We supply small garages and repair shops, and they keep asking for a parts washer on its own stand, run on water-based cleaner.
It has to be cheap enough for a one-man garage, yet last for years in daily use.

1. Hold at least 80 L of cleaner in use, and 130 L to the rim. Large parts soak in it; others are rinsed and left to drain. Small parts must not get lost.
2. Stand on a floor space of 1,350 x 650 mm, lid open or shut. The closed top lies 780 to 1,000 mm above the floor.
3. Weigh no more than 50 kg empty, so that two people can place it.
4. Carry 20 kg of draining parts, 20 kg of soaking parts and 25 kg of stored goods underneath.
5. Give a rinsing stream of at least 3 L/min that one hand can aim at any draining part, and that stays aimed. The cleaner is reused, so grit must not come round again.
6. The lid lifts with at most 50 N at its front edge and stays up by itself, even when a hand presses that edge down with 80 N. In a tank fire it must close without a person or power.
7. Full and with its lid up, the washer must not tip when the lid's edge is pushed back with 80 N.
8. Run from a 115 V, 60 Hz NEMA 5-15 outlet with ground-fault protection, on less than 1 A, with at least 1.5 m of cord. Splashes must not reach live parts. A garage must be able to change the pump without opening any wiring.
9. Empty by gravity into a pail 270 mm high. The drain must take G1/2 fittings.
10. We need 3,000 a year. We are a sheet-metal shop: we have no press that could form a tank in one piece, and electrical work is done at a separate bench.

# The design

**What the brief turns into**

Full and loaded, the feet carry about 45 kg of washer, 91 kg of cleaner and 65 kg of goods: 201 kg. A tank filled to the rim holds 152 kg of cleaner, which makes it 262 kg, so I rate the stand at 270 kg. Each shelf on its own gets a margin: 25 kg for the draining parts, 30 kg for the goods underneath. For the lid I take a 100 N push instead of 80 N, because people lean on lids.

**Keeping electricity out of the wet side**

1. *The pump hangs inside the tank, through a window above the liquid.* A pump under the floor would need pipe holes below the fill. One clamped over the rim would need a notch in the lid's skirt, just where the lid must smother a fire. A fill of 91 L stands 159 mm deep (91 L / (1.096 x 0.522 m)). The lowest hole in the end wall starts 18 mm higher, so only the drain pierces the tank below the fill.

2. *Pump, housing, switch box and cord form one closed unit.* The electrical bench wires and tests it. The closed box then passes out through the 158 x 52 mm window, and six M4 nuts hold the unit. A garage changes the pump the same way. Toothed washers on bare metal carry the earth to the tank. The studs that hold unit and box are welded to the housing's back, so that no stud hole leads out of the wet side.

3. *The pump is bought complete: submersible, 25 W, with a wet rotor.* It needs no shaft seal. The 32 mm impeller at 3,600 rpm has a tip speed of 6 m/s, which gives about 0.17 bar. Without losses the 5.5 mm nozzle would pass 8 L/min; I expect about 5.

4. *All cleaner passes a foam pad backed with 0.1 mm mesh.* The pad covers 70 holes of 8 mm in the housing's cover. The housing hangs 15 mm above the floor, clear of settled sludge.

**A lid that stays up until there is a fire**

5. *A folding stay, not a gas strut or a loose prop.* A strut would push the lid open in a fire, and a prop must be set by hand. Two arms, 213 and 115 mm between pins, come in line at 71 degrees of lid. A spring then draws the knee 10 mm past centre onto a stop. The lid's centre of mass stays in front of the hinge, so the lid falls once it is released.

6. *A soldered link releases the stay, but does not carry it.* A 100 N push acts 559 mm from the hinge and the stay 177 mm from it: 316 N, plus 28 N from the lid's weight, is about 345 N. Even the brief's 80 N gives 280 N, too much for a link rated at 200 N. So the stay's top pin lies in open slots, 57 degrees off the thrust. The link sees 345 x cos 57 = 188 N. Below 55 degrees it would be overloaded; above 63 degrees, a friction of 0.5 would hold the pin after the solder melts at 74 C.

7. *The hinge is continuous, 1,080 mm long, on a hat-section rail.* The rail stiffens the rear wall and brings the hinge out to the lid's skirt. Its seven screws enter the rail, not the tank.

**Tank, shelves and stand from flat sheet**

8. *The tank is a folded shell with two ends welded in, of 1.2 mm DC01.* If all four walls were folded from one blank, the finished rims would be in the way of the last bends. Without its rims, the tank measures 1,098 x 524 x 267 mm.

9. *A perforated work shelf covers only part of the tank.* Its top lies about 10 mm above the fill. To its left, 428 mm of tank stays open to the floor for soaking. A basket with 4 mm slots and a liner of 1 mm mesh holds small parts, on the shelf or in the liquid.

10. *Four identical angle legs, 77 x 77 x 2 mm, bolt on outside welded brackets.* Both faces have the same holes, so one shape fits every corner. On an uneven floor two legs may carry everything: 1,320 N on about 245 mm² at the screw holes is 5.4 MPa, and the faces buckle only at about 53 MPa (79,000 MPa x (2 / 77)²). Doublers spread this load in the tank's floor. The legs stand 384 mm deep, which leaves 70 mm of toe room in front. Alone they would let an empty washer topple, so two runners, channels of 40 x 20 x 2 mm, lie beside them on the floor and reach 170 mm farther back. On a bump, one runner's end may take 920 N, 208 mm behind its rear screw: 104 MPa, where DC01 bears 140 MPa.

11. *The lower shelf ties the legs together at 279 mm.* That leaves 304 mm under the drain plug for the pail.

**Making it at 3,000 a year**

- Tank, lid, shelves, runners, housing and small brackets: laser and press brake. Corners need reliefs, and holes stay clear of bends.
- Legs, brackets and doublers: 12,000 of each a year pay for blanking dies. Legs and brackets are then bent.
- Drain boss, spigot and stay post: turned. The boss is of weldable steel.
- Stay spring: coiled from 1.5 mm stainless wire.
- Switch box: injection-moulded, with draft and one slide.
- Gaskets and filter pad: cut with steel-rule dies.
- Finish: 80 micron powder after welding, with threads, earth points, the stay post's shank and the lug's slots masked. The stay arms are zinc-plated, because powder would take half the play in their pivots.
- Bought: pump, spout, hinge, link, switch, fuse holder, glands, cord, drain plug, basket liner and fasteners.

**Order of assembly**

1. Weld the stay's post and bracket to the left end. Weld ends, boss, doublers, brackets, shelf rails and hinge rail to the shell; leak-test and coat. Spot-weld stiffener, lug and hinge to the lid, and coat it too.
2. Clip the lower arm on its post and hook in the spring. Fit the drain plug.
3. Bolt on legs, lower shelf and runners with 28 M6 x 12 screws.
4. At the electrical bench, build, close and test the pump unit.
5. Lead plug and box through the window and fit the six nuts. Add work shelf, spout and lined basket.
6. Pin link and upper arm to the lid after the oven. Screw on the hinge, raise the lid and pin the knee.

**Check against the brief**

1. Volume: met in use, with 91 L. The rim lies at 152 L, and 130 L is met by calculation: brim-full, 88 mm of cleaner stand above the end wall's lowest hole and press on the window's gasket with 0.9 kPa. Its foam takes at least 14 kPa to squeeze by a quarter, and is squeezed by a third. Ten studs pressed through the housing's back would leak, so they are welded on. The gasket, new and aged, is still to be tested brim-full; until then, fill no higher than that hole, at 101 L. Washers would slip through the basket's 4 mm slots; its liner of 1 mm mesh keeps them.
2. Space: met. About 1,200 mm long with the cord coiled at the end, 640 mm deep over the runners, lid open or shut, 879 mm high.
3. Mass: met by estimate, 45 kg (tank 17.5, stand 11.5, lid and stay 9, the rest 7) and about 1 kg of powder, against 50 kg.
4. Loads: the legs meet theirs at 5.4 MPa, the stand's rating of 270 kg, which covers a brim-full tank (262 kg). How the doublers bend between legs and tank walls, 54 and 70 mm apart, isn't shown and must be worked out. The sag of both shelves and of the tank's floor, all flat 1.2 mm sheet, is to be tested.
5. Stream: about 5 L/min, to be tested. Bent to lie under the lid, the spout reaches 585 mm and the shelf's far corners are up to 693 mm away. Held level 60 mm above the shelf, a 3.5 m/s jet carries another 0.39 m. Friction in the hose must hold the aim; also to be tested. The foam has 30 pores an inch and stops coarse grit. Its pores of about 0.8 mm would pass sand, so nylon mesh with 0.1 mm openings is bonded to its back. At 5 L/min through 35 cm² of holes, 24 mm/s, I estimate that the clean mesh takes 2 mm of head, and 20 mm when nine tenths of it are blocked; the fill stands 127 mm above the pump's inlet. The mesh clogs sooner than foam alone, so the stream is to be tested with the pad clean and clogged. How much grit under 0.1 mm comes round again is to be tested too.
6. Lid: lifting is met at about 40 N (8 kg, half of it at the edge). Holding is met at the link: 153 N of its 200 N at an 80 N push. How far the 1.2 mm end wall gives under the stay's bracket is to be tested. The lid's twist under a hand at its right end, 1.09 m from the stay, is still to be calculated. Fire closure is to be tested, also with the spout left standing above the rim, where it could hold the lid ajar; if so, it needs a stop below the rim. The user closes the lid by pulling the lower arm forward from the left end while holding the lid.
7. Tipping: met when full, at about 330 N (458 N m about the runners' rear ends / 1.39 m). Empty, and on its legs alone, the washer would lift its front feet at about 45 N. The runners reach 170 mm farther back: that takes 640 mm of depth and brings the 45 N to about 97 N (+ 43 kg x 9.81 x 0.17 m / 1.39 m, without the runners' own weight), or 89 N with work shelf and basket out for cleaning (- 3.6 kg x 9.81 x 0.32 m / 1.39 m). Somebody who leans on the lid with 100 N can still lift them, so the lid must be opened gently until the tank is filled. This hazard remains open: the floor space leaves the runners only 10 mm more, so they need floor anchors.
8. Electricity: met on current, 0.5 A, and on cord, 1.7 m. The pump changes as a closed unit. Splash sealing is to be tested. Nothing stops the pump from running dry, which would ruin it, and behind a clogged filter it does so even in a full tank; a float switch must be added behind the filter, and until then the user must watch the level and the stream.
9. Drain: met, G1/2 with 304 mm below the plug. The floor is flat, so some sludge must be wiped out. There is no tap: between pails the plug must go back in against the flow. A G1/2 tap must be added to cure that, and hang at most 46 mm below the boss to clear the 270 mm pail.
10. Tooling: met; the tank is folded and welded, and no piece is deep-drawn. Volume: undecided until welding and coating times are set against the shop's hours. Price: not costed; parts and labour must be added up, and the buyer asked for a target. Years of daily use: not proven. Powder can't reach into the shelf rails' spot-welded laps, which lie under the fill; they must be sealed, and the coat tested in the cleaner.

design.py (build123d, millimetres) builds the pieces and their assembly, and ends with product, the parts list, where each made piece names the folder of its shop programs. Its other words: bodies: what moves as one, the first standing still; joins: how the copies of a body hold; joints: a tree, each at 0 in the pose drawn; after: joints that move first; holds_by: the pair that keeps a setting, or hand, or load; stops: copies that meet at the end of a range; loops: pins that close a linkage; springs: their two ends; order: each copy with the way it comes from, and how far; show: about six seconds of the product at work; slack: loose by nature, but captive; along: threaded on before the wire is fixed; carries: the load of its use; yearly: how many are made in a year; spec: the ratings, loads, sizes and flows of such a product; turn: leaves its place by turning; harnesses: wires and cables with their ends, holds and runs, cut to length; fills: oil, gas, sand, potting or vacuum in a vessel, not drawn. Part 1 of 2:

FILE: design.py
"""Parts washer, 40 gallon, on a bolted stand."""

from math import acos, atan2, cos, degrees, hypot, radians, sin, tan

from build123d import *


# Sheet: square bends have an inside radius of one thickness.
# Pieces too large to tumble are deburred by hand before coating
THIN, THICK = 1.2, 2
CORNER_GAP, RELIEF = 0.2, 2.5 * THIN
M4_CLEAR, M6_CLEAR, CLINCH_HOLE, STUD_HOLE = 4.5, 7, 5.4, 4
WASHER_T, M4_NUT_H, RING_LUGS_T = 0.5, 3.2, 1.6
PIPE_D, PIPE_PITCH = 13.16, 1.337  # ISO 228 G1/4
RELIEF_D, RELIEF_W = 11, 2.5  # thread relief

# Tank and lid
TANK_L, TANK_H, FLOOR_Z = 1098, 267, 611
TANK_W, RIM, RIM_LIP, FILL_LITRES = 524, 13, 6.5, 91
RIM_Z = FLOOR_Z + TANK_H
INSIDE_X, INSIDE_Y = TANK_L / 2 - THIN, TANK_W / 2 - THIN
OVERHANG, SKIRT = 16, 26
LID_L, LID_W = TANK_L + 2 * OVERHANG, TANK_W + 2 * OVERHANG
KNUCKLES, KNUCKLE_PITCH, KNUCKLE_PLAY, KNUCKLE_D, KNUCKLE_CLEAR = 27, 40, 0.6, 5.6, 3.6  # continuous hinge
HINGE_L, LEAF, WIRE_D, LEAF_SCREW = KNUCKLES * KNUCKLE_PITCH, 25, 3, 17
LEAF_HOLES = GridLocations(170, 0, 7, 1).locations
HINGE = Vector(0, (LID_W + KNUCKLE_D) / 2, RIM_Z + THIN - SKIRT - KNUCKLE_CLEAR)
RIB_L, RIB_W, RIB_H, RIB_BRIM = 1080, 60, 14, 15
BEAM_W, BEAM_BRIM = 28, 15
DOUBLER_L, DOUBLER_W, DOUBLER_INSET = 130, 145, 3
PLATE_L, PLATE_H, PLATE_T, PLATE_X, PLATE_Z = 108, 50, 0.5, 453, 679

# Stand
STAND_L, STAND_W, LEG_FACE, FOOT = 990, 384, 77, 18
BOLT_PITCH, BOLT_DROP, LEG_H = 40, 25, FLOOR_Z - THICK
BOLTS = [(LEG_FACE - BOLT_PITCH) / 2, (LEG_FACE + BOLT_PITCH) / 2]
SHELF_Z, SHELF_H = 279, 26
RUNNER_H, RUNNER_W, RUNNER_TAIL = 40, 20, 170  # tail: behind the rear legs
RUNNER_BOLTS = GridLocations(0, STAND_W - LEG_FACE, 1, 2).locations
LEG_HOLES = [(s, LEG_H - BOLT_DROP) for s in BOLTS] + [(LEG_FACE / 2, SHELF_Z - SHELF_H / 2), (LEG_FACE / 2, RUNNER_H / 2)]
BRACKET_FACE, BRACKET_H, SHELF_LIP = 72, 40, 15

# Work shelf, basket and drain
TRAY_L, TRAY_W, TRAY_H, TRAY_X, TRAY_HOLE, TRAY_PITCH, TRAY_COUNT = 520, 512, 20, 140, 6, 45, (11, 9)
RAIL, RAIL_L, RAIL_STOP, RAIL_Z = 25, TRAY_L + 10, 16, FLOOR_Z + 150
BASKET_L, BASKET_W, BASKET_H, BASKET_FOOT_W, BASKET_FOOT_H, BASKET_FOOT_PITCH = 220, 140, 65, 24, 10, 160
SLOT_W, SLOT_PITCH, WALL_SLOT, FLOOR_SLOT = 4, 25, 35, 100
LINER_INSET, LINER_H, LINER_T = 2.5, 60, 0.8  # inset: clears the basket's bends
BASKET = Pos(285, 186, RAIL_Z + TRAY_H + BASKET_FOOT_H)
DRAIN = (360, 60)
DRAIN_D, DRAIN_PITCH, PLUG_THREAD, PLUG_NECK = 20.96, 1.814, 14, 3  # ISO 228 G1/2, DIN 910 plug
BOSS_D, BOSS_H, BOSS_PILOT, RING_SEAT_D, RING_SEAT_H = 30, 16, 26, 23.4, 1.5


def angle_between(a, b, opposite):
    """Angle of a triangle between its sides a and b."""
    return degrees(acos((a**2 + b**2 - opposite**2) / (2 * a * b)))


# Lid stay at the left end: a spring draws its knee past centre, with the lid short of upright
# It bears 28 N of the lid's weight, and 345 N when a hand presses the lid's edge with 100 N.
# The lug's slots lie 57 degrees off that thrust, which leaves 190 N to the link.
PIN_D, PIN_HOLE, PIN_PLAY, PIN_TIP, CLIP_GROOVE_W = 6, 6.3, 0.5, 5, 0.75
POST_D, POST_HOLE, POST_GROOVE, POST_BASE_D, POST_BASE_H, POST_PILOT = 8, 8.3, 6, 15, 10, 10
LOWER_L, LOWER_W, LOWER_BACK = 213, 23, 10  # back: from the pins to the outside of the web
UPPER_L, UPPER_W, UPPER_BACK = 115, 26, 14
ARM_END, ARM_HEEL, ARM_CHEEK, STOP_TAIL = 7, 9, 7, 20
PAD_REACH, PAD_DROP, EYE_TAB_L, EYE_TAB_W, EYE_D, EYE_EDGE = 35, 30, 28, 16, 4, 5
LUG_L, LUG_W, LUG_H, LUG_AHEAD, LUG_DROP = 48, 29, 33, 14, 20
LINK_L, LINK_W, LINK_T, LINK_ANGLE, SPACER_L = 30, 14, 1.6, 21, 12
SPRING_D, SPRING_WIRE, SPRING_COILS, SPRING_FREE, HOOK_ARM = 14, 1.5, 54, 106, 42  # 18 N with the lid open, 44 N shut
SPRING_EYE = Vector(0, 160, 51)  # from the foot pin
STAY_OFF = THICK + POST_BASE_H + (PIN_PLAY + LOWER_W) / 2
LUG = Vector(STAY_OFF - INSIDE_X, 0, RIM_Z - RIB_H)
FOOT_PIN = Vector(LUG.X, 85, RIM_Z - 64)
TOP_PIN = LUG - Vector(0, LUG_AHEAD, LUG_DROP)
ANCHOR_PIN = TOP_PIN + Vector(0, LINK_L, 0).rotate(Axis.X, LINK_ANGLE)
SPAN = TOP_PIN - FOOT_PIN
LOWER_DIP = angle_between(LOWER_L, SPAN.length, UPPER_L) - degrees(atan2(SPAN.Z, -SPAN.Y))
KNEE_PIN = FOOT_PIN - Vector(0, LOWER_L, 0).rotate(Axis.X, LOWER_DIP)
HOOK_PIN = FOOT_PIN - Vector(0, HOOK_ARM, 0).rotate(Axis.X, LOWER_DIP)
SPRING_WAY = (FOOT_PIN + SPRING_EYE - HOOK_PIN).normalized()
SPRING_ENDS = [HOOK_PIN - SPRING_WAY * (PIN_D / 2 + SPRING_WIRE), FOOT_PIN + SPRING_EYE - SPRING_WAY * (EYE_D / 2 - SPRING_WIRE)]
SPRING_L = (SPRING_ENDS[1] - SPRING_ENDS[0]).length
UPPER_DIP = degrees(atan2(KNEE_PIN.Z - TOP_PIN.Z, KNEE_PIN.Y - TOP_PIN.Y))
PAST_CENTRE = degrees(acos(LOWER_BACK / hypot(STOP_TAIL, UPPER_BACK - THIN)) - atan2(STOP_TAIL, UPPER_BACK - THIN))
KNEE_LOCKED = LOWER_DIP - UPPER_DIP + PAST_CENTRE
TO_FOOT, TO_TOP = [pin - HINGE - Vector(LUG.X, 0, 0) for pin in (FOOT_PIN, TOP_PIN)]
LID_OPEN = angle_between(TO_FOOT.length, TO_TOP.length, LOWER_L + UPPER_L) - TO_FOOT.get_angle(TO_TOP)

# Pump housing and switch box
HOUSING_W, HOUSING_H, HOUSING_D, HOUSING_Y, HOUSING_Z = 180, 240, 75, 135, FLOOR_Z + 138
GASKET_T, GASKET_GAP, GASKET_STOP_D, COVER_BAND = 3, 2, 8, 6
COVER_D, COVER_PLAY, COVER_SCREW, COVER_SCREWS, COVER_FACE = 18, 0.5, 8, 140, HOUSING_D + GASKET_GAP + THIN
VENT_D, VENT_V = 4, 105
FILTER_W, FILTER_H, FILTER_T, FILTER_GAP, FILTER_V = 130, 100, 10, 7, -55
SIEVE_HOLE, SIEVE_PITCH, SIEVE_COUNT = 8, 12, (10, 7)
HOLDER_W, HOLDER_H, HOLDER_EAR, HOLDER_SCREWS = FILTER_W + 3, FILTER_H + 3, 16, FILTER_W + 20
BOX_W, BOX_H, BOX_D, BOX_R, BOX_WALL, BOX_U, DRAFT = 112, 42, 52, 5, 2, 8, 1
BOX_EAR, BOX_LIP, BOX_FLANGE = 13, 3, 3
BOX_HOLES = GridLocations(127, 37, 2, 2).locations
WINDOW_W, WINDOW_H, WINDOW_V, WINDOW_BAND = 158, 52, 77, 16
HANGERS = GridLocations(70, WINDOW_H + WINDOW_BAND, 3, 2).locations
SWITCH_U, SWITCH_W, SWITCH_H, SWITCH_DEPTH, ROCKER_SWING, ROCKER_PIVOT = 34, 22, 30, 18, 20, -1  # 30 x 22 panel cut-out
TAB_L, TAB_PITCH, TAB_ROWS = 9, 11, 14
GLAND_HOLE, GLAND_H, GLAND_THREAD, CORD_D = 16.3, 25, 8, 7.8  # M16 x 1.5 glands, SJTOW 18/3 cord
FUSE_U, FUSE_HOLE, FUSE_THREAD, FUSE_DEPTH, FUSE_TAG, FUSE_TAGS = 4, 12.3, 10, 22, 5, 7  # M12 x 1 holder
CORD_OUT, LEAD_U, EARTH_AT = 33, -20, (-44, 10)
SEAT_W, SEAT_H, SEAT_NOSE, SEAT_SCREWS, SEAT_SCREW_Z, SEAT_HOLE = 44, 24, 14, 30, 15, 13.5

# Pump and spout: 6 m/s at the vane tips gives 0.17 bar, and about 5 L/min at the nozzle
MOTOR_W, MOTOR_H, MOTOR_STUDS, MOTOR_EAR, PUMP_U, PUMP_V = 56, 60, 72, 3, 38, -78
CHAMBER_D, CASING_H, CASING_WALL, INLET_D, SHAFT_D, SHAFT_L = 36, 27, 2.5, 16, 4, 20
PORT_DROP, PORT_REACH, PORT_OD, SOCKET_D, SOCKET_L, THROAT_D = 15, 38, 17, 12, 15, 9
IMPELLER_D, IMPELLER_H, IMPELLER_DROP, VANE_T, VANES, HUB_D = 32, 16, 7, 1.6, 6, 8
SPIGOT_D, SPIGOT_L, SPIGOT_BORE, SPIGOT_HEX, SPIGOT_COLLAR, SPIGOT_THREAD = 11.8, 26, 7, 16, 6, 12
GROOVE_D, GROOVE_W, GROOVE_AT = 9.7, 2, 21
ELBOW_ARM, ELBOW_D, ELBOW_THREAD = 22, 18, 12.5
SPOUT_D, SPOUT_BORE, NOZZLE_D, NOZZLE_L, SPOUT_THREAD, FERRULE_H = 13, 8, 5.5, 25, 12, 20
SPOUT_RISE, SPOUT_RUN, SPOUT_R, SPOUT_DIP, SPOUT_AIM = 100, 490, 45, 50, 13

# Places. The wall frame lies on the housing's back, with u toward the front, v up, and its z into the tank.
WALL = Location(Plane((INSIDE_X - GASKET_GAP, HOUSING_Y, HOUSING_Z), x_dir=(0, -1, 0), z_dir=(-1, 0, 0)))
PUMP_OFF = THIN + MOTOR_W / 2
PUMP = Pos((WALL * Pos(PUMP_U, PUMP_V, PUMP_OFF)).position)
SPIGOT = PUMP * Pos(0, PUMP_U - HOUSING_W / 2, -PORT_DROP) * Rot(X=-90)
ELBOW = Pos(SPIGOT.position) * Pos(Y=-SPIGOT_COLLAR - ELBOW_ARM)
SEAT = ELBOW * Pos(Z=ELBOW_ARM)
SPOUT = SEAT * Pos(Z=THICK + FERRULE_H) * Rot(Z=SPOUT_AIM)
COVER = WALL * Pos(Z=COVER_FACE) * Rot(Y=180)
FILTER = WALL * Pos(0, FILTER_V, COVER_FACE)
WINDOW = WALL * Pos(Y=WINDOW_V)
BOX = WINDOW * Pos(BOX_U, 0, -GASKET_GAP)
SWITCH_SEAT, FUSE_SEAT = [Pos(u, 0, -BOX_D) * Rot(Y=180) for u in (SWITCH_U, FUSE_U)]
CORD_SEAT = Pos(CORD_OUT * tan(radians(DRAFT)) - BOX_W / 2, 0, -CORD_OUT) * Rot(Y=-90)
LEAD_SEAT = Pos(BOX_U + LEAD_U, WINDOW_V, THIN)
SWITCH, FUSE = BOX * SWITCH_SEAT, BOX * FUSE_SEAT
GLANDS = [BOX * CORD_SEAT * Rot(Y=-DRAFT), WALL * LEAD_SEAT]
EARTH = BOX * Pos(*EARTH_AT, GASKET_GAP) * Rot(Y=180)
RING_SEAT = EARTH * Pos(Z=WASHER_T + M4_NUT_H)
SEAT_HOLES = [Pos(HOUSING_W / 2, PUMP_V - PORT_DROP + ELBOW_ARM + SEAT_SCREW_Z, PUMP_OFF + s * SEAT_SCREWS / 2) * Rot(Y=90) for s in (-1, 1)]
COVER_HOLES = [Pos(Y=s * COVER_SCREWS / 2) * Rot(Y=a) * Pos(Z=HOUSING_W / 2) for a in (90, -90) for s in (-1, 1)]
RIM_HOLES = [Pos(Z=HOUSING_D - COVER_SCREW) * at for at in COVER_HOLES]
HOLDER_HOLES = [FILTER * Pos(X=s * HOLDER_SCREWS / 2) for s in (-1, 1)]
STUDS = [Pos(PUMP_U + s * MOTOR_STUDS / 2, PUMP_V + MOTOR_H / 2) for s in (-1, 1)]
BACK_STUDS = [Pos(Y=WINDOW_V) * at for at in HANGERS] + [Pos(BOX_U, WINDOW_V) * at for at in BOX_HOLES]
STAY_PAD = Pos(FOOT_PIN) * Pos(X=-STAY_OFF)
HINGE_RAIL = Pos(0, LID_W / 2, HINGE.Z - LEAF_SCREW) * Rot(X=90)
QUARTERS = [(-1, -1), (1, -1), (1, 1), (-1, 1)]
CORNERS = [Pos(x * STAND_L / 2, y * STAND_W / 2) * Rot(Z=90 * i) for i, (x, y) in enumerate(QUARTERS)]
DOUBLERS = [Pos(x * ((TANK_L - DOUBLER_L) / 2 - DOUBLER_INSET), y * ((TANK_W - DOUBLER_W) / 2 - DOUBLER_INSET), LEG_H) for x, y in QUARTERS]
RUNNERS = [Pos(s * STAND_L / 2, 0, RUNNER_H / 2) * Rot(Y=s * 90) for s in (-1, 1)]
TURNS, TURN_PITCH, TURN_R = 3, CORD_D + 0.2, 62  # the cord's hank
TIE = Pos(600, 214, 506) * Rot(Y=-55)
TIE_BORES = GridLocations(0, TURN_PITCH, 1, TURNS + 1).locations
MAINS_PLUG = Pos(603, 200, 350) * Rot(Y=185)

UP = (Align.CENTER, Align.CENTER, Align.MIN)
DOWN = (Align.CENTER, Align.CENTER, Align.MAX)


# ---- Shapes that several pieces share

def strip(points, t=THIN):
    """Section of a sheet with square bends, from the corners of its centre line."""
    start, *corners = map(Vector, points)
    with BuildSketch() as section:
        with BuildLine():
            for corner, after in zip(corners, corners[1:]):
                flat = Line(start, corner + (start - corner).normalized() * 1.5 * t)
                start = corner + (after - corner).normalized() * 1.5 * t
                TangentArc(flat @ 1, start, tangent=flat % 1)
            Line(start, corners[-1])
        trace(line_width=t)
    return section.sketch


def channel(width, depth, t=THIN, brim=0, lip=0):
    """U section that stands on its web, by its outside sizes; with a brim, a hat section, whose edges may turn down as lips."""
    x, top, edge = (width - t) / 2, depth - t / 2, width / 2 + brim
    rim = [(edge - t / 2, top), (edge - t / 2, depth - lip)] if lip else [(edge, top)]
    half = [(x, t / 2), (x, top), *rim] if brim else [(x, t / 2), (x, depth)]
    return strip([(-u, v) for u, v in reversed(half)] + half, t)


def pan(length, width, depth, ear=0):
    """Tray of four flanges with relieved, closed corners; its ends may turn out into ears."""
    with BuildPart() as tray:
        extrude(Plane.YZ * channel(width, depth), length / 2, both=True)
        with GridLocations(length, 0, 2, 1):
            Box(2 * RELIEF, width, RELIEF, align=UP, mode=Mode.SUBTRACT)
        extrude(Plane.XZ * channel(length, depth, brim=ear), width / 2 - RELIEF, both=True)
        with Locations((0, 0, RELIEF)), GridLocations(length - THIN, 0, 2, 1):
            Box(THIN, width - 2 * (THIN + CORNER_GAP), depth - RELIEF * (2 if ear else 1), align=UP)
    return tray.part


def corner_angle(face, height, holes):
    """Upright angle whose faces turn in at z = 0 as mitred flanges; both faces have the holes."""
    t, relief = THICK, 3 * THICK
    toe = [(relief, relief - 1), (face, relief - 1), (face - 8, FOOT), (FOOT + 1, FOOT)]
    with BuildPart() as angle:
        extrude(Pos(Z=relief) * strip([(face, t / 2), (t / 2, t / 2), (t / 2, face)], t), height - relief, dir=(0, 0, 1))
        fillet(angle.edges().group_by(Axis.Z)[-1].filter_by(lambda edge: abs(edge.length - t) < 0.01), t)
        for plane, way, outline in ((Plane.YZ, Vector(1, 0), toe), (Plane.XZ, Vector(0, 1), [(v, u) for u, v in reversed(toe)])):
            extrude(Pos(way * relief) * (plane * strip([(t / 2, relief), (t / 2, t / 2), (relief - 1, t / 2)], t)), face - relief, dir=way)
            with BuildSketch():
                Polygon(outline, align=None)
            extrude(amount=t)
        with Locations([seat for hole in holes for seat in both_faces(*hole)]):
            Hole(M6_CLEAR / 2, t)
    return angle.part


def both_faces(along, z):
    """Screw seats on the two outer faces of a corner angle."""
    return [Pos(along, 0, z) * Rot(X=90), Pos(0, along, z) * Rot(Y=-90)]


def turned(*profile):
    """Solid of revolution from (diameter, z) corners."""
    with BuildPart() as body:
        with BuildSketch(Plane.XZ):
            Polygon([(d / 2, z) for d, z in profile], align=None)
        revolve(axis=Axis.Z)
    return body.part


def hexagon(across_flats, height):
    with BuildPart() as prism:
        with BuildSketch():
            RegularPolygon(across_flats / 2, 6, major_radius=False)
        extrude(amount=height)
    return prism.part


def gasket(outside, inside, holes=()):
    """Self-adhesive frame of closed-cell nitrile foam, squeezed by a third."""
    with BuildPart() as frame:
        with BuildSketch():
            RectangleRounded(*outside, 1)
            RectangleRounded(*inside, 3, mode=Mode.SUBTRACT)
            for hole in holes:
                with Locations(hole):
                    Circle(GASKET_STOP_D / 2, mode=Mode.SUBTRACT)
        extrude(amount=GASKET_T)
    return frame.part


def pipe_thread(shoulder, length):
    """Corners of a G1/4 male end that points down from its shoulder: relief, crest, chamfer."""
    relief, tip, rise = shoulder - RELIEF_W, shoulder - length, (PIPE_D - RELIEF_D) / 2
    return [(RELIEF_D, shoulder), (RELIEF_D, relief), (PIPE_D, relief), (PIPE_D, tip + rise), (RELIEF_D, tip)]


# ---- Tank

def make_tank_shell():
    """Floor and long walls; the lips of their rims run on to close the corners."""
    with BuildPart() as shell:
        extrude(Plane.YZ * channel(TANK_W, TANK_H, brim=RIM, lip=RIM_LIP), TANK_L / 2, both=True)
        with Locations((0, 0, TANK_H - RIM_LIP)), GridLocations(0, TANK_W + 2 * RIM - THIN, 1, 2):
            Box(TANK_L + 2 * (RIM - THIN - CORNER_GAP), THIN, RIM_LIP - RELIEF, align=UP)
        with Locations(DRAIN):
            Hole(BOSS_PILOT / 2 + 0.1)
    return shell.part


def make_tank_end():
    """Set into the shell and seam-welded; its outer face is x = 0, its rim turns to +x and covers the corners."""
    top = TANK_H - THIN / 2
    rim = [(RIM - THIN / 2, top), (RIM - THIN / 2, TANK_H - RIM_LIP)]
    with BuildPart() as end:
        extrude(Plane.XZ * strip([(-THIN / 2, THIN), (-THIN / 2, top), *rim]), INSIDE_Y, both=True)
        fillet(end.edges().filter_by(Axis.X).group_by(Axis.Z)[0], THIN)
        extrude(Plane.XZ * strip([(RELIEF - THIN, top), *rim]), TANK_W / 2 + RIM, both=True)
    return end.part


def make_window_end():
    """The closed switch box passes through the window, and the pump housing's back shuts it."""
    with BuildPart() as end:
        add(make_tank_end())
        with BuildSketch(Plane.YZ), Locations((HOUSING_Y, HOUSING_Z + WINDOW_V - FLOOR_Z)):
            RectangleRounded(WINDOW_W, WINDOW_H, 3)
            with Locations(HANGERS):
                Circle(M4_CLEAR / 2)
        extrude(amount=-THIN, mode=Mode.SUBTRACT)
    return end.part


def make_wall_stiffener():
    """Forms a tube with the rear wall, and carries the hinge in line with the lid's skirt."""
    with BuildPart() as beam:
        extrude(Plane.YZ * channel(BEAM_W, OVERHANG, brim=BEAM_BRIM), TANK_L / 2, both=True)
        with Locations(LEAF_HOLES):
            Hole(CLINCH_HOLE / 2)
    return beam.part


def make_floor_doubler():
    """Spreads a leg's load to the tank's walls."""
    with BuildPart() as doubler:
        with BuildSketch():
            RectangleRounded(DOUBLER_L, DOUBLER_W, 5)
        extrude(amount=THICK)
    return doubler.part


def make_shelf_rail():
    """Both ends turn up as stops for the work shelf."""
    t, relief = THICK, 3 * THICK
    with BuildPart() as rail:
        extrude(Plane.YZ * strip([(t / 2, -RAIL), (t / 2, -t / 2), (RAIL, -t / 2)], t), RAIL_L / 2 - relief, both=True)
        extrude(Pos(0, RAIL, -t) * (Plane.XZ * channel(RAIL_L, RAIL_STOP, t)), RAIL - relief, dir=(0, -1, 0))
    return rail.part


def make_drain_boss():
    """G1/2 port with a seat for the O-ring; its pilot ends flush with the tank floor."""
    with BuildPart() as boss:
        add(turned((0, THIN), (BOSS_PILOT, THIN), (BOSS_PILOT, 0), (BOSS_D, 0), (BOSS_D, 0.5 - BOSS_H), (BOSS_D - 1, -BOSS_H), (0, -BOSS_H)))
        with Locations(Pos(Z=-BOSS_H) * Rot(X=180)):
            CounterBoreHole(DRAIN_D / 2, RING_SEAT_D / 2, RING_SEAT_H)
    return boss.part


def make_data_plate():
    with BuildPart() as plate:
        with BuildSketch():
            RectangleRounded(PLATE_L, PLATE_H, 1)
        extrude(amount=PLATE_T)
    return plate.part


def make_work_shelf():
    with BuildPart() as shelf:
        add(pan(TRAY_L, TRAY_W, TRAY_H))
        with GridLocations(TRAY_PITCH, TRAY_PITCH, *TRAY_COUNT):
            Hole(TRAY_HOLE / 2, THIN)
    return shelf.part


def make_basket():
    with BuildPart() as basket:
        add(pan(BASKET_L, BASKET_W, BASKET_H))
        with BuildSketch(Plane.XZ), Locations((0, BASKET_H / 2)), GridLocations(SLOT_PITCH, 0, 8, 1):
            SlotOverall(WALL_SLOT, SLOT_W, rotation=90)
        extrude(amount=BASKET_W / 2, both=True, mode=Mode.SUBTRACT)
        with BuildSketch(), GridLocations(SLOT_PITCH, 0, 5, 1):
            SlotOverall(FLOOR_SLOT, SLOT_W, rotation=90)
        extrude(amount=THIN, mode=Mode.SUBTRACT)
    return basket.part


def make_basket_liner():
    """Tray of woven wire mesh, drawn as plain sheet; it keeps what would slip through the basket's slots."""
    length, width = BASKET_L - 2 * LINER_INSET, BASKET_W - 2 * LINER_INSET
    with BuildPart() as liner:
        Box(length, width, LINER_H, align=UP)
        with Locations((0, 0, LINER_T)):
            Box(length - 2 * LINER_T, width - 2 * LINER_T, LINER_H, align=UP, mode=Mode.SUBTRACT)
    return liner.part


def make_basket_foot():
    with BuildPart() as foot:
        extrude(Plane.XZ * channel(BASKET_FOOT_W, BASKET_FOOT_H), BASKET_W / 2 - 10, both=True)
    return foot.part


# ---- Stand

def make_leg():
    return corner_angle(LEG_FACE, LEG_H, LEG_HOLES)


def make_runner():
    """Lies on the floor beside two legs, and runs on behind them to keep an empty washer from toppling; fits both sides."""
    with BuildPart() as runner:
        extrude(Pos(Y=-STAND_W / 2) * (Plane.XZ * channel(RUNNER_H, RUNNER_W, THICK)), STAND_W + RUNNER_TAIL, dir=(0, 1, 0))
        fillet(runner.edges().filter_by(Axis.X).group_by(Axis.Z)[-1], 5)
        with Locations(RUNNER_BOLTS):
            Hole(M6_CLEAR / 2, THICK)
    return runner.part


def make_leg_bracket():
    return corner_angle(BRACKET_FACE, BRACKET_H, [(s - THICK, BOLT_DROP) for s in BOLTS])


def make_lower_shelf():
    width, span = STAND_W - 2 * THICK, STAND_L - 2 * BRACKET_FACE
    y, z = (width - THIN) / 2, SHELF_H - THIN / 2
    with BuildPart() as shelf:
        add(pan(STAND_L - 2 * THICK, width, SHELF_H - RELIEF))
        for s in (-1, 1):  # return lips stiffen the long flanges
            extrude(Plane.YZ * strip([(s * y, SHELF_H - RELIEF), (s * y, z), (s * (width / 2 - SHELF_LIP), z)]), span / 2, both=True)
        with Locations(CORNERS), Locations(both_faces(LEG_FACE / 2, SHELF_H / 2)):
            Hole(M6_CLEAR / 2, 2 * THICK)
        with Locations(CORNERS):  # open corners clear the legs' bends
            Box(2 * (THICK + RELIEF), 2 * (THICK + RELIEF), SHELF_H, align=UP, mode=Mode.SUBTRACT)
    return shelf.part


# ---- Lid and stay

def make_lid():
    return pan(LID_L, LID_W, SKIRT)


def make_lid_stiffener():
    with BuildPart() as rib:
        extrude(Plane.YZ * channel(RIB_W, RIB_H, brim=RIB_BRIM), RIB_L / 2, both=True)
    return rib.part


def make_lid_lug():
    """Its slanting slots bear most of the stay's thrust; the top pin slides out of them when the fusible link parts."""
    anchor = ANCHOR_PIN - LUG
    with BuildPart() as lug:
        extrude(Plane.XZ * Rot(Z=180) * channel(LUG_W, LUG_H), LUG_L / 2, both=True)
        fillet(lug.edges().filter_by(Axis.X).group_by(Axis.Z)[0], 3)
        with BuildSketch(Plane.YZ):
            with Locations((anchor.Y, anchor.Z)):
                Circle(PIN_HOLE / 2)
            with Locations(Pos(-LUG_AHEAD, -LUG_DROP) * Rot(Z=LINK_ANGLE) * Pos(X=-LUG_L / 2)):
                SlotCenterToCenter(LUG_L, PIN_HOLE)
        extrude(amount=LUG_W, both=True, mode=Mode.SUBTRACT)
    return lug.part


def make_stay_bracket():
    """Pad on the end wall, above the fill; it carries the post at its origin, and turns out into an eye for the spring."""
    front, top = SPRING_EYE.Y - EYE_EDGE, SPRING_EYE.Z - 4 * THICK
    back = front + EYE_TAB_W
    with BuildPart() as bracket:
        with BuildSketch(Plane.YZ) as pad:
            Polygon((-PAD_REACH, -PAD_DROP), (PAD_REACH, -PAD_DROP), (back, 0), (back, top), (-PAD_REACH, top), align=None)
            fillet(pad.vertices().sort_by(Axis.X)[:3], 5)
            Circle(POST_PILOT / 2 + 0.1, mode=Mode.SUBTRACT)
        extrude(amount=THICK)
        tab = strip([(THICK / 2, top), (THICK / 2, SPRING_EYE.Z), (EYE_TAB_L, SPRING_EYE.Z)], THICK)
        extrude(Pos(Y=front) * (Plane.XZ * tab), EYE_TAB_W, dir=(0, 1, 0))
        fillet(bracket.edges().filter_by(Axis.Z).group_by(Axis.X)[-1], 3)
        with Locations(SPRING_EYE + Vector(STAY_OFF, 0, 0)):
            Hole(EYE_D / 2, THICK)
    return bracket.part


def grooved_end(d, groove_d, grip):
    """Corners of a pin that points down from its shoulder: shank, groove for an E-clip, chamfer."""
    groove, tip = -grip - PIN_PLAY, -grip - PIN_TIP
    return [(d, 0), (d, groove), (groove_d, groove), (groove_d, groove - CLIP_GROOVE_W), (d, groove - CLIP_GROOVE_W),
            (d, tip + 1), (d - 2, tip), (0, tip)]


def make_stay_post():
    """The lower arm's pivot; its pilot stands in the bracket, and its base is welded all round."""
    top = POST_BASE_H + THICK
    return turned((0, top), (POST_PILOT, top), (POST_PILOT, POST_BASE_H), (POST_BASE_D, POST_BASE_H), (POST_BASE_D, 0),
                  *grooved_end(POST_D, POST_GROOVE, LOWER_W))


def stay_arm(length, width, back, tail):
    """Channel from a pin at the origin to one at -y; it runs on behind the first by its tail."""
    with BuildPart() as arm:
        extrude(Pos(0, tail, -back) * (Plane.XZ * channel(width, back + ARM_CHEEK)), tail + length + ARM_END, dir=(0, -1, 0))
        fillet(arm.edges().filter_by(Axis.X).group_by(Axis.Z)[-1], 5)
        with Locations(Rot(Y=90), Pos(Y=-length) * Rot(Y=90)):
            Hole(PIN_HOLE / 2)
    return arm.part


def make_lower_arm():
    with BuildPart() as arm:
        add(stay_arm(LOWER_L, LOWER_W, LOWER_BACK, ARM_HEEL))
        with Locations(Rot(Y=90)):
            Hole(POST_HOLE / 2)
        with Locations(Pos(Y=-HOOK_ARM) * Rot(Y=90)):
            Hole(PIN_HOLE / 2)
    return arm.part


def make_upper_arm():
    """Its tail meets the lower arm's web just past centre."""
    return stay_arm(UPPER_L, UPPER_W, UPPER_BACK, STOP_TAIL)


def make_stay_spring():
    """Hooked between the bracket's eye and the lower arm, it latches the knee and holds it with 3 N."""
    return ring(SPRING_D - 2 * SPRING_WIRE, SPRING_D, SPRING_L)


# ---- Pump unit

def make_pump_housing():
    """Back and sides. With its ends and cover it is tight below the vent, so the pump draws only through the filter."""
    with BuildPart() as housing:
        extrude(Plane.XZ * channel(HOUSING_W, HOUSING_D), HOUSING_H / 2, both=True)
        with Locations(SEAT_HOLES + RIM_HOLES):
            Hole(CLINCH_HOLE / 2, THIN)
        with Locations(STUDS):
            Hole(STUD_HOLE / 2, THIN)
        with Locations(LEAD_SEAT):
            Hole(GLAND_HOLE / 2, THIN)
        with Locations(Pos(HOUSING_W / 2, PUMP_V - PORT_DROP, PUMP_OFF) * Rot(Y=90)):
            Hole(SOCKET_D / 2 + 0.2, THIN)
        with Locations(Pos(-HOUSING_W / 2, VENT_V, HOUSING_D / 2) * Rot(Y=-90)):
            Hole(VENT_D / 2, THIN)
    return housing.part


def make_housing_end():
    """Set into the housing and seam-welded."""
    with BuildPart() as end:
        with BuildSketch() as outline:
            Rectangle(HOUSING_W - 2 * THIN, HOUSING_D - THIN, align=(Align.CENTER, Align.MIN))
            fillet(outline.vertices().group_by(Axis.Y)[0], THIN)
        extrude(amount=THIN)
    return end.part


def make_housing_cover():
    grow = 2 * (THIN + COVER_PLAY)
    with BuildPart() as cover:
        add(pan(HOUSING_W + grow, HOUSING_H + grow, COVER_D))
        with Locations((0, 0, COVER_FACE - HOUSING_D + COVER_SCREW)), Locations(COVER_HOLES):
            Hole(M4_CLEAR / 2, grow)
        with Locations((0, FILTER_V)):
            with GridLocations(SIEVE_PITCH, SIEVE_PITCH, *SIEVE_COUNT):
                Hole(SIEVE_HOLE / 2, THIN)
            with GridLocations(HOLDER_SCREWS, 0, 2, 1):
                Hole(CLINCH_HOLE / 2, THIN)
    return cover.part


def make_filter_holder():
    with BuildPart() as holder:
        add(pan(HOLDER_W, HOLDER_H, FILTER_GAP + THIN, HOLDER_EAR))
        with GridLocations(SIEVE_PITCH, SIEVE_PITCH, *SIEVE_COUNT):
            Hole(SIEVE_HOLE / 2, THIN)
        with GridLocations(HOLDER_SCREWS, 0, 2, 1):
            Hole(M4_CLEAR / 2)
    return holder.part


def make_filter_pad():
    """Open-cell foam with fine mesh bonded to its back; the holder squeezes it by 30%."""
    with BuildPart() as pad:
        with BuildSketch():
            RectangleRounded(FILTER_W, FILTER_H, 3)
        extrude(amount=FILTER_T)
    return pad.part


def make_cover_gasket():
    width, height = HOUSING_W + COVER_PLAY, HOUSING_H + COVER_PLAY
    return gasket((width, height), (width - 2 * COVER_BAND, height - 2 * COVER_BAND))


def make_window_gasket():
    """Seals the window up to the tank's rim; a spacer on each stud stops the squeeze."""
    return gasket((HOUSING_W - 4 * THIN, WINDOW_H + 2 * WINDOW_BAND), (WINDOW_W, WINDOW_H), HANGERS)


def make_box_gasket():
    return gasket((BOX_W + 2 * BOX_LIP, BOX_H + 2 * BOX_LIP), (BOX_W - 2 * BOX_WALL, BOX_H - 2 * BOX_WALL))


def box_form(inset):
    """The switch box's drafted outside, or the room in it."""
    with BuildPart() as form:
        with BuildSketch():
            RectangleRounded(BOX_W - 2 * inset, BOX_H - 2 * inset, BOX_R - inset)
        extrude(amount=inset - BOX_D, taper=DRAFT)
        fillet(form.edges().group_by(Axis.Z)[0], 1.5 * BOX_WALL - inset)
    return form.part


def make_switch_box():
    """Seamless cup, sealed on the housing's back; four feet stop the squeeze, and its studs stand outside the seal."""
    with BuildPart() as box:
        with BuildSketch():
            RectangleRounded(BOX_W + 2 * BOX_EAR, BOX_H + 2 * BOX_LIP, BOX_R)
        extrude(amount=-BOX_FLANGE, taper=DRAFT)
        add(box_form(0))
        fillet(box.faces().filter_by(Plane.XY).sort_by(Axis.Z)[1].inner_wires()[0].edges(), BOX_WALL / 2)
        add(box_form(BOX_WALL), mode=Mode.SUBTRACT)
        with Locations(BOX_HOLES):
            Cylinder(GASKET_STOP_D / 2, GASKET_GAP, align=UP)
            fillet(box.edges(Select.LAST).filter_by(GeomType.CIRCLE).group_by(Axis.Z)[0], BOX_WALL / 4)
            Hole(M4_CLEAR / 2)
        with Locations(CORD_SEAT):
            Hole(GLAND_HOLE / 2, 2 * BOX_WALL)
        with Locations(FUSE_SEAT):
            Hole(FUSE_HOLE / 2, BOX_WALL)
        with Locations(SWITCH_SEAT):
            Box(SWITCH_W, SWITCH_H, 2 * BOX_WALL, mode=Mode.SUBTRACT)
    return box.part


def make_elbow_seat():
    """The spout's hexagon clamps it to the elbow; screwed to the housing, it keeps the spigot in."""
    y = SPIGOT_COLLAR + ELBOW_ARM - THICK / 2
    with BuildPart() as seat:
        extrude(Plane.YZ * strip([(-SEAT_NOSE, THICK / 2), (y, THICK / 2), (y, SEAT_H)], THICK), SEAT_W / 2, both=True)
        fillet(seat.edges().filter_by(Axis.Z).group_by(Axis.Y)[0], 12)
        fillet(seat.edges().filter_by(Axis.Y).group_by(Axis.Z)[-1], 3)
        Hole(SEAT_HOLE / 2)
        with Locations(Pos(0, y, SEAT_SCREW_Z) * Rot(X=90)), GridLocations(SEAT_SCREWS, 0, 2, 1):
            Hole(M4_CLEAR / 2, THICK)
    return seat.part


def make_spigot():
    """Plugs into the casing's socket; its G1/4 end goes into the elbow."""
    # Both of the elbow's threads are sealed and locked with pipe sealant
    groove_end = GROOVE_AT + GROOVE_W
    with BuildPart() as spigot:
        add(turned((0, SPIGOT_L), (SPIGOT_D - 1, SPIGOT_L), (SPIGOT_D, SPIGOT_L - 1), (SPIGOT_D, groove_end), (GROOVE_D, groove_end),
                   (GROOVE_D, GROOVE_AT), (SPIGOT_D, GROOVE_AT), (SPIGOT_D, -SPIGOT_COLLAR),
                   *pipe_thread(-SPIGOT_COLLAR, SPIGOT_THREAD), (0, -SPIGOT_COLLAR - SPIGOT_THREAD)))
        add(hexagon(SPIGOT_HEX, -SPIGOT_COLLAR))
        Hole(SPIGOT_BORE / 2)
    return spigot.part


# ---- Bought parts

def pan_screw(d, length, head_d, head_h):
    """Cross-recess pan head."""
    with BuildPart() as screw:
        Cylinder(head_d / 2, head_h, align=UP)
        fillet(screw.edges().sort_by(Axis.Z)[-1], 0.55 * head_h)
        add(turned((0, 0), (d, 0), (d, 0.5 - length), (d - 1.2, -length), (0, -length)))
        with Locations((0, 0, head_h)), PolarLocations(0, 2, angular_range=180):
            Box(head_d / 2, d / 5, head_h, mode=Mode.SUBTRACT)
    return screw.part


def hex_screw(d, length, across_flats, head_h):
    with BuildPart() as screw:
        add(hexagon(across_flats, head_h))
        Cylinder(d / 2, length, align=DOWN)
    return screw.part


def nut(d, across_flats, height):
    with BuildPart() as part:
        add(hexagon(across_flats, height))
        Hole(d / 2)
    return part.part


def ring(bore, outside, height):
    return turned((bore, 0), (outside, 0), (outside, height), (bore, height))


def o_ring(bore, cord):
    with BuildPart() as seal:
        Torus((bore + cord) / 2, cord / 2)
    return seal.part


def clevis_pin(grip):
    return turned((0, 2), (10, 2), (10, 0), *grooved_end(PIN_D, 4, grip))


def e_clip(groove, outside, t):
    with BuildPart() as clip:
        add(ring(groove, outside, t))
        with Locations((outside / 2, 0)):
            Box(outside, 0.82 * groove, 2 * t, mode=Mode.SUBTRACT)
    return clip.part


def make_drain_plug():
    with BuildPart() as plug:
        add(turned((0, 4), (26, 4), (26, 0), (18, 0), (18, -PLUG_NECK), (DRAIN_D, -PLUG_NECK), (DRAIN_D, 1 - PLUG_THREAD),
                   (DRAIN_D - 2, -PLUG_THREAD), (0, -PLUG_THREAD)))
        add(hexagon(19, 12))
    return plug.part


def hinge_leaf(side):
    """Flat leaf above (1) or below (-1) the pin, with every second knuckle."""
    r, length = KNUCKLE_D / 2, KNUCKLE_PITCH - KNUCKLE_PLAY
    with BuildPart() as leaf:
        with Locations((0, THIN / 2 - r, side * (LEAF + KNUCKLE_CLEAR) / 2)):
            Box(HINGE_L - KNUCKLE_PLAY, THIN, LEAF - KNUCKLE_CLEAR)
        with GridLocations(2 * KNUCKLE_PITCH, 0, (KNUCKLES - side) // 2, 1):
            Cylinder(r, length, rotation=(0, 90, 0))
            with Locations((0, THIN / 2 - r, side * KNUCKLE_CLEAR / 2)):
                Box(length, THIN, KNUCKLE_CLEAR)
    return leaf.part


def make_tank_leaf():
    """With the hinge's pin, which is crimped in it."""
    with BuildPart() as leaf:
        add(hinge_leaf(-1))
        Cylinder(WIRE_D / 2, HINGE_L - KNUCKLE_PLAY, rotation=(0, 90, 0))
        with Locations(Pos(Z=-LEAF_SCREW) * Rot(X=90)), Locations(LEAF_HOLES):
            Hole(M4_CLEAR / 2)
    return leaf.part


def make_lid_leaf():
    with BuildPart() as leaf:
        add(hinge_leaf(1))
        with Locations(Rot(Y=90)):
            Hole(KNUCKLE_D / 2 - THIN)
    return leaf.part


def make_fusible_link():
    """Two brass plates, lapped and soldered."""
    with BuildPart() as link:
        for side in (-1, 1):
            with BuildSketch(Plane.YZ), Locations((LINK_L / 2 + side * LINK_L / 4, 0)):
                SlotCenterToCenter(LINK_L / 2, LINK_W)
            extrude(amount=side * LINK_T / 2)
        with Locations(Rot(Y=90), Pos(Y=LINK_L) * Rot(Y=90)):
            Hole(PIN_D / 2 + 0.05)
    return link.part


def make_pump():
    """Potted motor with two ears; below it the casing, with a barred inlet and a socket for the spigot."""
    port = Pos(0, -PORT_REACH, -PORT_DROP) * Rot(X=90)
    with BuildPart() as pump:
        with BuildSketch():
            RectangleRounded(MOTOR_W, MOTOR_W, 6)
        extrude(amount=MOTOR_H)
        with Locations(Pos(MOTOR_W / 2, 0, MOTOR_H / 2) * Rot(Y=-90)):
            Box(20, MOTOR_STUDS + 14, MOTOR_EAR, align=UP)
            with GridLocations(0, MOTOR_STUDS, 1, 2):
                Hole(M4_CLEAR / 2)
        Cylinder(CHAMBER_D / 2 + CASING_WALL, CASING_H, align=DOWN)
        with Locations(port):
            Cylinder(PORT_OD / 2, PORT_REACH, align=DOWN)
            CounterBoreHole(THROAT_D / 2, SOCKET_D / 2, SOCKET_L, PORT_REACH)
        Cylinder(CHAMBER_D / 2, CASING_H - CASING_WALL, align=DOWN, mode=Mode.SUBTRACT)
        Hole(SHAFT_D / 2 + 0.03, SHAFT_L + 0.1)
        with BuildSketch(Plane.XY.offset(-CASING_H)):
            Circle(INLET_D / 2)
            with PolarLocations(0, 2, angular_range=180):
                Rectangle(INLET_D, 2, mode=Mode.SUBTRACT)
        extrude(amount=CASING_WALL, mode=Mode.SUBTRACT)
    return pump.part


def make_impeller():
    """The pump's rotor; its magnet and starting dog lie inside the motor"""
    with BuildPart() as impeller:
        Cylinder(SHAFT_D / 2, SHAFT_L + IMPELLER_DROP, align=UP)
        Cylinder(HUB_D / 2, IMPELLER_DROP - 0.1, align=UP)
        with BuildSketch():
            Circle(HUB_D / 2)
            with PolarLocations(0, VANES // 2, angular_range=180):
                Rectangle(IMPELLER_D, VANE_T)
        extrude(amount=-IMPELLER_H)
    return impeller.part


def make_elbow():
    with BuildPart() as elbow:
        Box(ELBOW_D + 1, ELBOW_D + 1, ELBOW_D + 1)
        with Locations(Pos(Z=ELBOW_ARM), Rot(X=-90) * Pos(Z=ELBOW_ARM)):
            Cylinder(ELBOW_D / 2, ELBOW_ARM, align=DOWN)
            CounterBoreHole(SPOUT_BORE / 2, PIPE_D / 2, ELBOW_THREAD, ELBOW_ARM)
        Box(SPOUT_BORE + 1, SPOUT_BORE + 1, SPOUT_BORE + 1, mode=Mode.SUBTRACT)
    return elbow.part


def make_spout_fitting():
    with BuildPart() as fitting:
        add(turned((0, -SPOUT_THREAD), (PIPE_D, -SPOUT_THREAD), (PIPE_D, 0), (16, 0), (16, FERRULE_H + 8), (0, FERRULE_H + 8)))
        add(hexagon(19, 8))
        with Locations((0, 0, FERRULE_H + 8)):
            CounterBoreHole(SPOUT_BORE / 2, SPOUT_D / 2, 8)
    return fitting.part


def spout_path():
    with BuildLine(Plane.XZ) as path:
        riser = Line((0, 0), (0, SPOUT_RISE))
        bend = JernArc(riser @ 1, riser % 1, SPOUT_R, 90)
        run = Line(bend @ 1, bend @ 1 + (bend % 1) * SPOUT_RUN)
        JernArc(run @ 1, run % 1, SPOUT_R, SPOUT_DIP)
    return Wire(path.line.edges())


NOZZLE = Location(Plane(spout_path() @ 1, z_dir=spout_path() % 1))


def make_spout():
    """Flexible metal hose, bent down to lie under the lid."""
    with BuildPart() as spout:
        with BuildSketch():
            Circle(SPOUT_D / 2)
            Circle(SPOUT_BORE / 2, mode=Mode.SUBTRACT)
        sweep(path=spout_path())
        with Locations(NOZZLE):
            add(turned((SPOUT_BORE, 0), (15, 0), (15, 10), (8, NOZZLE_L), (NOZZLE_D, NOZZLE_L)))
    return spout.part


def make_switch():
    tilt = radians(ROCKER_SWING / 2)
    with BuildPart() as switch:
        Box(SWITCH_W + 3, SWITCH_H + 3, 2, align=UP)
        Box(SWITCH_W - 0.2, SWITCH_H - 0.2, SWITCH_DEPTH, align=DOWN)
        with BuildSketch(Plane.YZ):  # snap barbs
            Polygon((-SWITCH_H / 2 - 0.5, -BOX_WALL), (1 - SWITCH_H / 2, -9), (SWITCH_H / 2 - 1, -9), (SWITCH_H / 2 + 0.5, -BOX_WALL), align=None)
        extrude(amount=4, both=True)
        with Locations((0, 0, ROCKER_PIVOT - 12 * sin(tilt) - 2 * cos(tilt))):
            Box(18.4, 27, 10, align=UP, mode=Mode.SUBTRACT)
        with Locations((0, 0, -SWITCH_DEPTH)), GridLocations(TAB_PITCH, TAB_ROWS, 2, 2):
            Box(6.3, 0.8, TAB_L, align=DOWN)
    return switch.part


def make_rocker():
    with BuildPart() as rocker:
        with BuildSketch(Plane.YZ):
            Polygon((-12, -2), (12, -2), (12, 6), (0, 5), (-12, 6), align=None)
        extrude(amount=9, both=True)
    return rocker.part


def make_gland():
    """IP68, with a sealing ring under its hexagon."""
    with BuildPart() as gland:
        add(turned((0, -GLAND_THREAD), (16, -GLAND_THREAD), (16, 5.5), (21.2, 5.5), (21.2, 19), (15.2, GLAND_H), (0, GLAND_H)))
        add(hexagon(19, 3.5))
        Hole(CORD_D / 2)
    return gland.part


def make_fuse_holder():
    with BuildPart() as holder:
        add(turned((0, 11), (12, 11), (12, 3), (15, 3), (15, 0), (12, 0), (12, -FUSE_THREAD), (10, -FUSE_THREAD), (10, -FUSE_DEPTH), (0, -FUSE_DEPTH)))
        with Locations((0, 0, -FUSE_DEPTH)), GridLocations(FUSE_TAGS, 0, 2, 1):
            Box(0.5, 3, FUSE_TAG, align=DOWN)
    return holder.part


def make_cord_tie():
    with BuildPart() as tie:
        with BuildSketch():
            SlotCenterToCenter(TURNS * TURN_PITCH, CORD_D + 2, rotation=90)
            with Locations(TIE_BORES):
                Circle(CORD_D / 2, mode=Mode.SUBTRACT)
            with Locations((CORD_D / 2, 0)):
                Rectangle(9, 1.5, align=(Align.MIN, Align.CENTER))
        extrude(amount=1.5, both=True)
    return tie.part


def make_mains_plug():
    """NEMA 5-15P; the cord enters at the origin."""
    with BuildPart() as plug:
        Cone(4, 6, 16, align=UP)
        for z, size in ((16, 14), (24, 24), (48, 24)):
            with BuildSketch(Plane.XY.offset(z)):
                RectangleRounded(size, size, size / 4)
        loft(ruled=True)
        with Locations((0, 3, 48)):
            with GridLocations(12.7, 0, 2, 1):
                Box(1.5, 6.35, 16, align=UP)
            with Locations((0, -11.9)):
                Cylinder(2.4, 19, align=UP)
    return plug.part

if __name__ == "__main__":
    leg, bracket, rail, basket_foot = make_leg(), make_leg_bracket(), make_shelf_rail(), make_basket_foot()
    m6_screw, m6_washer, m6_nut = pan_screw(6, 12, 12, 4.6), ring(6.4, 12, WASHER_T), nut(6, 10, 5.2)
    m4_screw, m4_washer, m4_nut = pan_screw(4, 10, 8, 3.1), ring(4.3, 9, WASHER_T), nut(4, 7, M4_NUT_H)
    housing_screw, lock_washer = hex_screw(4, 8, 7, 2.8), ring(4.3, 8, WASHER_T)
    clinch_nut = turned((4, -0.9), (CLINCH_HOLE, -0.9), (CLINCH_HOLE, 0), (7.9, 0), (7.9, 2), (4, 2))
    motor_stud, back_stud, earth_stud = [Cylinder(2, length, align=UP) for length in (10, 12, 12)]
    runner, doubler, housing_end, gland = make_runner(), make_floor_doubler(), make_housing_end(), make_gland()
    spacer, gasket_stop = ring(PIN_HOLE, 10, SPACER_L), ring(4.3, GASKET_STOP_D, GASKET_GAP)
    pin, retainer = clevis_pin(LUG_W), e_clip(4, 9, 0.7)
    flip, squeezed = Rot(X=180), Pos(Z=(GASKET_GAP - GASKET_T) / 2)
    bolts = [(corner * seat, THICK + inner) for corner in CORNERS for hole, inner in zip(LEG_HOLES, (THICK, THICK, THIN)) for seat in both_faces(*hole)]
    bolts += [(at * bolt * Pos(Z=THICK), 2 * THICK) for at in RUNNERS for bolt in RUNNER_BOLTS]
    pins = [(TOP_PIN, LUG_W), (ANCHOR_PIN, LUG_W), (KNEE_PIN, UPPER_W), (HOOK_PIN, LOWER_W)]
    m4_seats = [HINGE_RAIL * at * flip * Pos(Z=THIN) for at in LEAF_HOLES]
    hex_seats = [WALL * at * Pos(Z=THICK) for at in SEAT_HOLES] + [WALL * at * Pos(Z=THIN + COVER_PLAY) for at in RIM_HOLES]
    hex_seats += [at * Pos(Z=THIN) for at in HOLDER_HOLES]
    nut_seats = [WALL * at * Pos(Z=THIN + MOTOR_EAR) for at in STUDS]
    box_seats = [BOX * at * flip * Pos(Z=BOX_FLANGE) for at in BOX_HOLES]
    hanger_seats = [WINDOW * at * flip * Pos(Z=GASKET_GAP + THIN) for at in HANGERS]
    ring_top = RING_SEAT * Pos(Z=RING_LUGS_T)

    assembly = Compound(children=[
        Pos(Z=FLOOR_Z) * make_tank_shell(),  # Tank shell-1
        Pos(-TANK_L / 2, 0, FLOOR_Z) * Rot(Z=180) * make_tank_end(),  # Tank end-1
        Pos(TANK_L / 2, 0, FLOOR_Z) * make_window_end(),  # Window end-1
        HINGE_RAIL * make_wall_stiffener(),  # Wall stiffener-1
        *[at * doubler for at in DOUBLERS],  # Floor doubler
        *[corner * Pos(THICK, THICK, LEG_H) * Rot(Z=90) * flip * bracket for corner in CORNERS],  # Leg bracket
        *[Pos(TRAY_X, 0, RAIL_Z) * Rot(Z=a) * Pos(Y=-INSIDE_Y) * rail for a in (0, 180)],  # Shelf rail
        Pos(*DRAIN, FLOOR_Z) * make_drain_boss(),  # Drain boss-1
        Pos(*DRAIN, FLOOR_Z - BOSS_H + RING_SEAT_H / 2) * o_ring(18, 2),  # Drain ring-1
        Pos(*DRAIN, FLOOR_Z - BOSS_H) * flip * make_drain_plug(),  # Drain plug-1
        Pos(PLATE_X, -TANK_W / 2, PLATE_Z) * Rot(X=90) * make_data_plate(),  # Data plate-1
        *[at * runner for at in RUNNERS],  # Runner
        *[corner * leg for corner in CORNERS],  # Leg
        Pos(Z=SHELF_Z) * flip * make_lower_shelf(),  # Lower shelf-1
        *[seat * m6_screw for seat, grip in bolts],  # Stand screw
        *[seat * flip * Pos(Z=grip) * m6_washer for seat, grip in bolts],  # Stand washer
        *[seat * flip * Pos(Z=grip + WASHER_T) * m6_nut for seat, grip in bolts],  # Stand nut
        Pos(TRAY_X, 0, RAIL_Z + TRAY_H) * flip * make_work_shelf(),  # Work shelf-1
        BASKET * make_basket(),  # Basket-1
        BASKET * Pos(Z=THIN) * make_basket_liner(),  # Basket liner-1
        *[BASKET * Pos(X=s * BASKET_FOOT_PITCH / 2) * flip * basket_foot for s in (-1, 1)],  # Basket foot
        Pos(HINGE) * make_tank_leaf(),  # Tank leaf-1
        Pos(HINGE) * make_lid_leaf(),  # Lid leaf-1
        Pos(Z=RIM_Z + THIN) * flip * make_lid(),  # Lid-1
        Pos(Z=LUG.Z) * make_lid_stiffener(),  # Lid stiffener-1
        Pos(LUG) * make_lid_lug(),  # Lid lug-1
        STAY_PAD * make_stay_bracket(),  # Stay bracket-1
        STAY_PAD * Pos(X=THICK + POST_BASE_H) * Rot(Y=-90) * make_stay_post(),  # Stay post-1
        Pos(FOOT_PIN) * Rot(Y=90) * Pos(Z=(LOWER_W + PIN_PLAY) / 2) * e_clip(POST_GROOVE, 12, 0.7),  # Post retainer-1
        Location(Plane(SPRING_ENDS[0], x_dir=(1, 0, 0), z_dir=SPRING_WAY)) * Rot(Z=90) * make_stay_spring(),  # Stay spring-1
        Pos(FOOT_PIN) * Rot(X=LOWER_DIP) * make_lower_arm(),  # Lower arm-1
        Pos(KNEE_PIN) * Rot(X=UPPER_DIP) * make_upper_arm(),  # Upper arm-1
        Pos(TOP_PIN) * Rot(X=LINK_ANGLE) * make_fusible_link(),  # Fusible link-1
        *[Pos(ANCHOR_PIN) * Rot(Y=a) * Pos(Z=LINK_T / 2) * spacer for a in (90, -90)],  # Link spacer
        *[Pos(at) * Rot(Y=90) * Pos(Z=LUG_W / 2) * pin for at in (TOP_PIN, ANCHOR_PIN)],  # Clevis pin
        Pos(KNEE_PIN) * Rot(Y=90) * Pos(Z=UPPER_W / 2) * clevis_pin(UPPER_W),  # Knee pin-1
        Pos(HOOK_PIN) * Rot(Y=90) * Pos(Z=LOWER_W / 2) * clevis_pin(LOWER_W),  # Hook pin-1
        *[Pos(at) * Rot(Y=-90) * Pos(Z=grip / 2 + PIN_PLAY) * retainer for at, grip in pins],  # Retainer
        WALL * make_pump_housing(),  # Pump housing-1
        *[WALL * Pos(0, v, THIN) * Rot(X=90) * housing_end for v in (THIN - HOUSING_H / 2, HOUSING_H / 2)],  # Housing end
        *[WALL * at * flip * Pos(Z=THIN) * clinch_nut for at in SEAT_HOLES + RIM_HOLES],  # Clinch nut
        *[at * flip * Pos(Z=THIN) * clinch_nut for at in HOLDER_HOLES],  # Clinch nut
        *[HINGE_RAIL * at * Pos(Z=THIN) * clinch_nut for at in LEAF_HOLES],  # Clinch nut
        *[WALL * at * motor_stud for at in STUDS],  # Motor stud
        *[WALL * at * flip * back_stud for at in BACK_STUDS],  # Housing stud
        PUMP * make_pump(),  # Pump-1
        PUMP * Pos(Z=-IMPELLER_DROP) * make_impeller(),  # Impeller-1
        SPIGOT * make_spigot(),  # Spigot-1
        SPIGOT * Pos(Z=GROOVE_AT + GROOVE_W / 2) * o_ring(9.5, 1.5),  # Spigot ring-1
        ELBOW * make_elbow(),  # Elbow-1
        SEAT * make_elbow_seat(),  # Elbow seat-1
        SEAT * Pos(Z=THICK) * make_spout_fitting(),  # Spout fitting-1
        SPOUT * make_spout(),  # Spout-1
        COVER * Pos(Z=THIN) * make_cover_gasket(),  # Cover gasket-1
        COVER * make_housing_cover(),  # Housing cover-1
        FILTER * Pos(Z=(FILTER_GAP - FILTER_T) / 2) * make_filter_pad(),  # Filter pad-1
        FILTER * Pos(Z=FILTER_GAP + THIN) * flip * make_filter_holder(),  # Filter holder-1
        *[at * Pos(Z=WASHER_T) * housing_screw for at in hex_seats],  # Housing screw
        WINDOW * flip * squeezed * make_window_gasket(),  # Window gasket-1
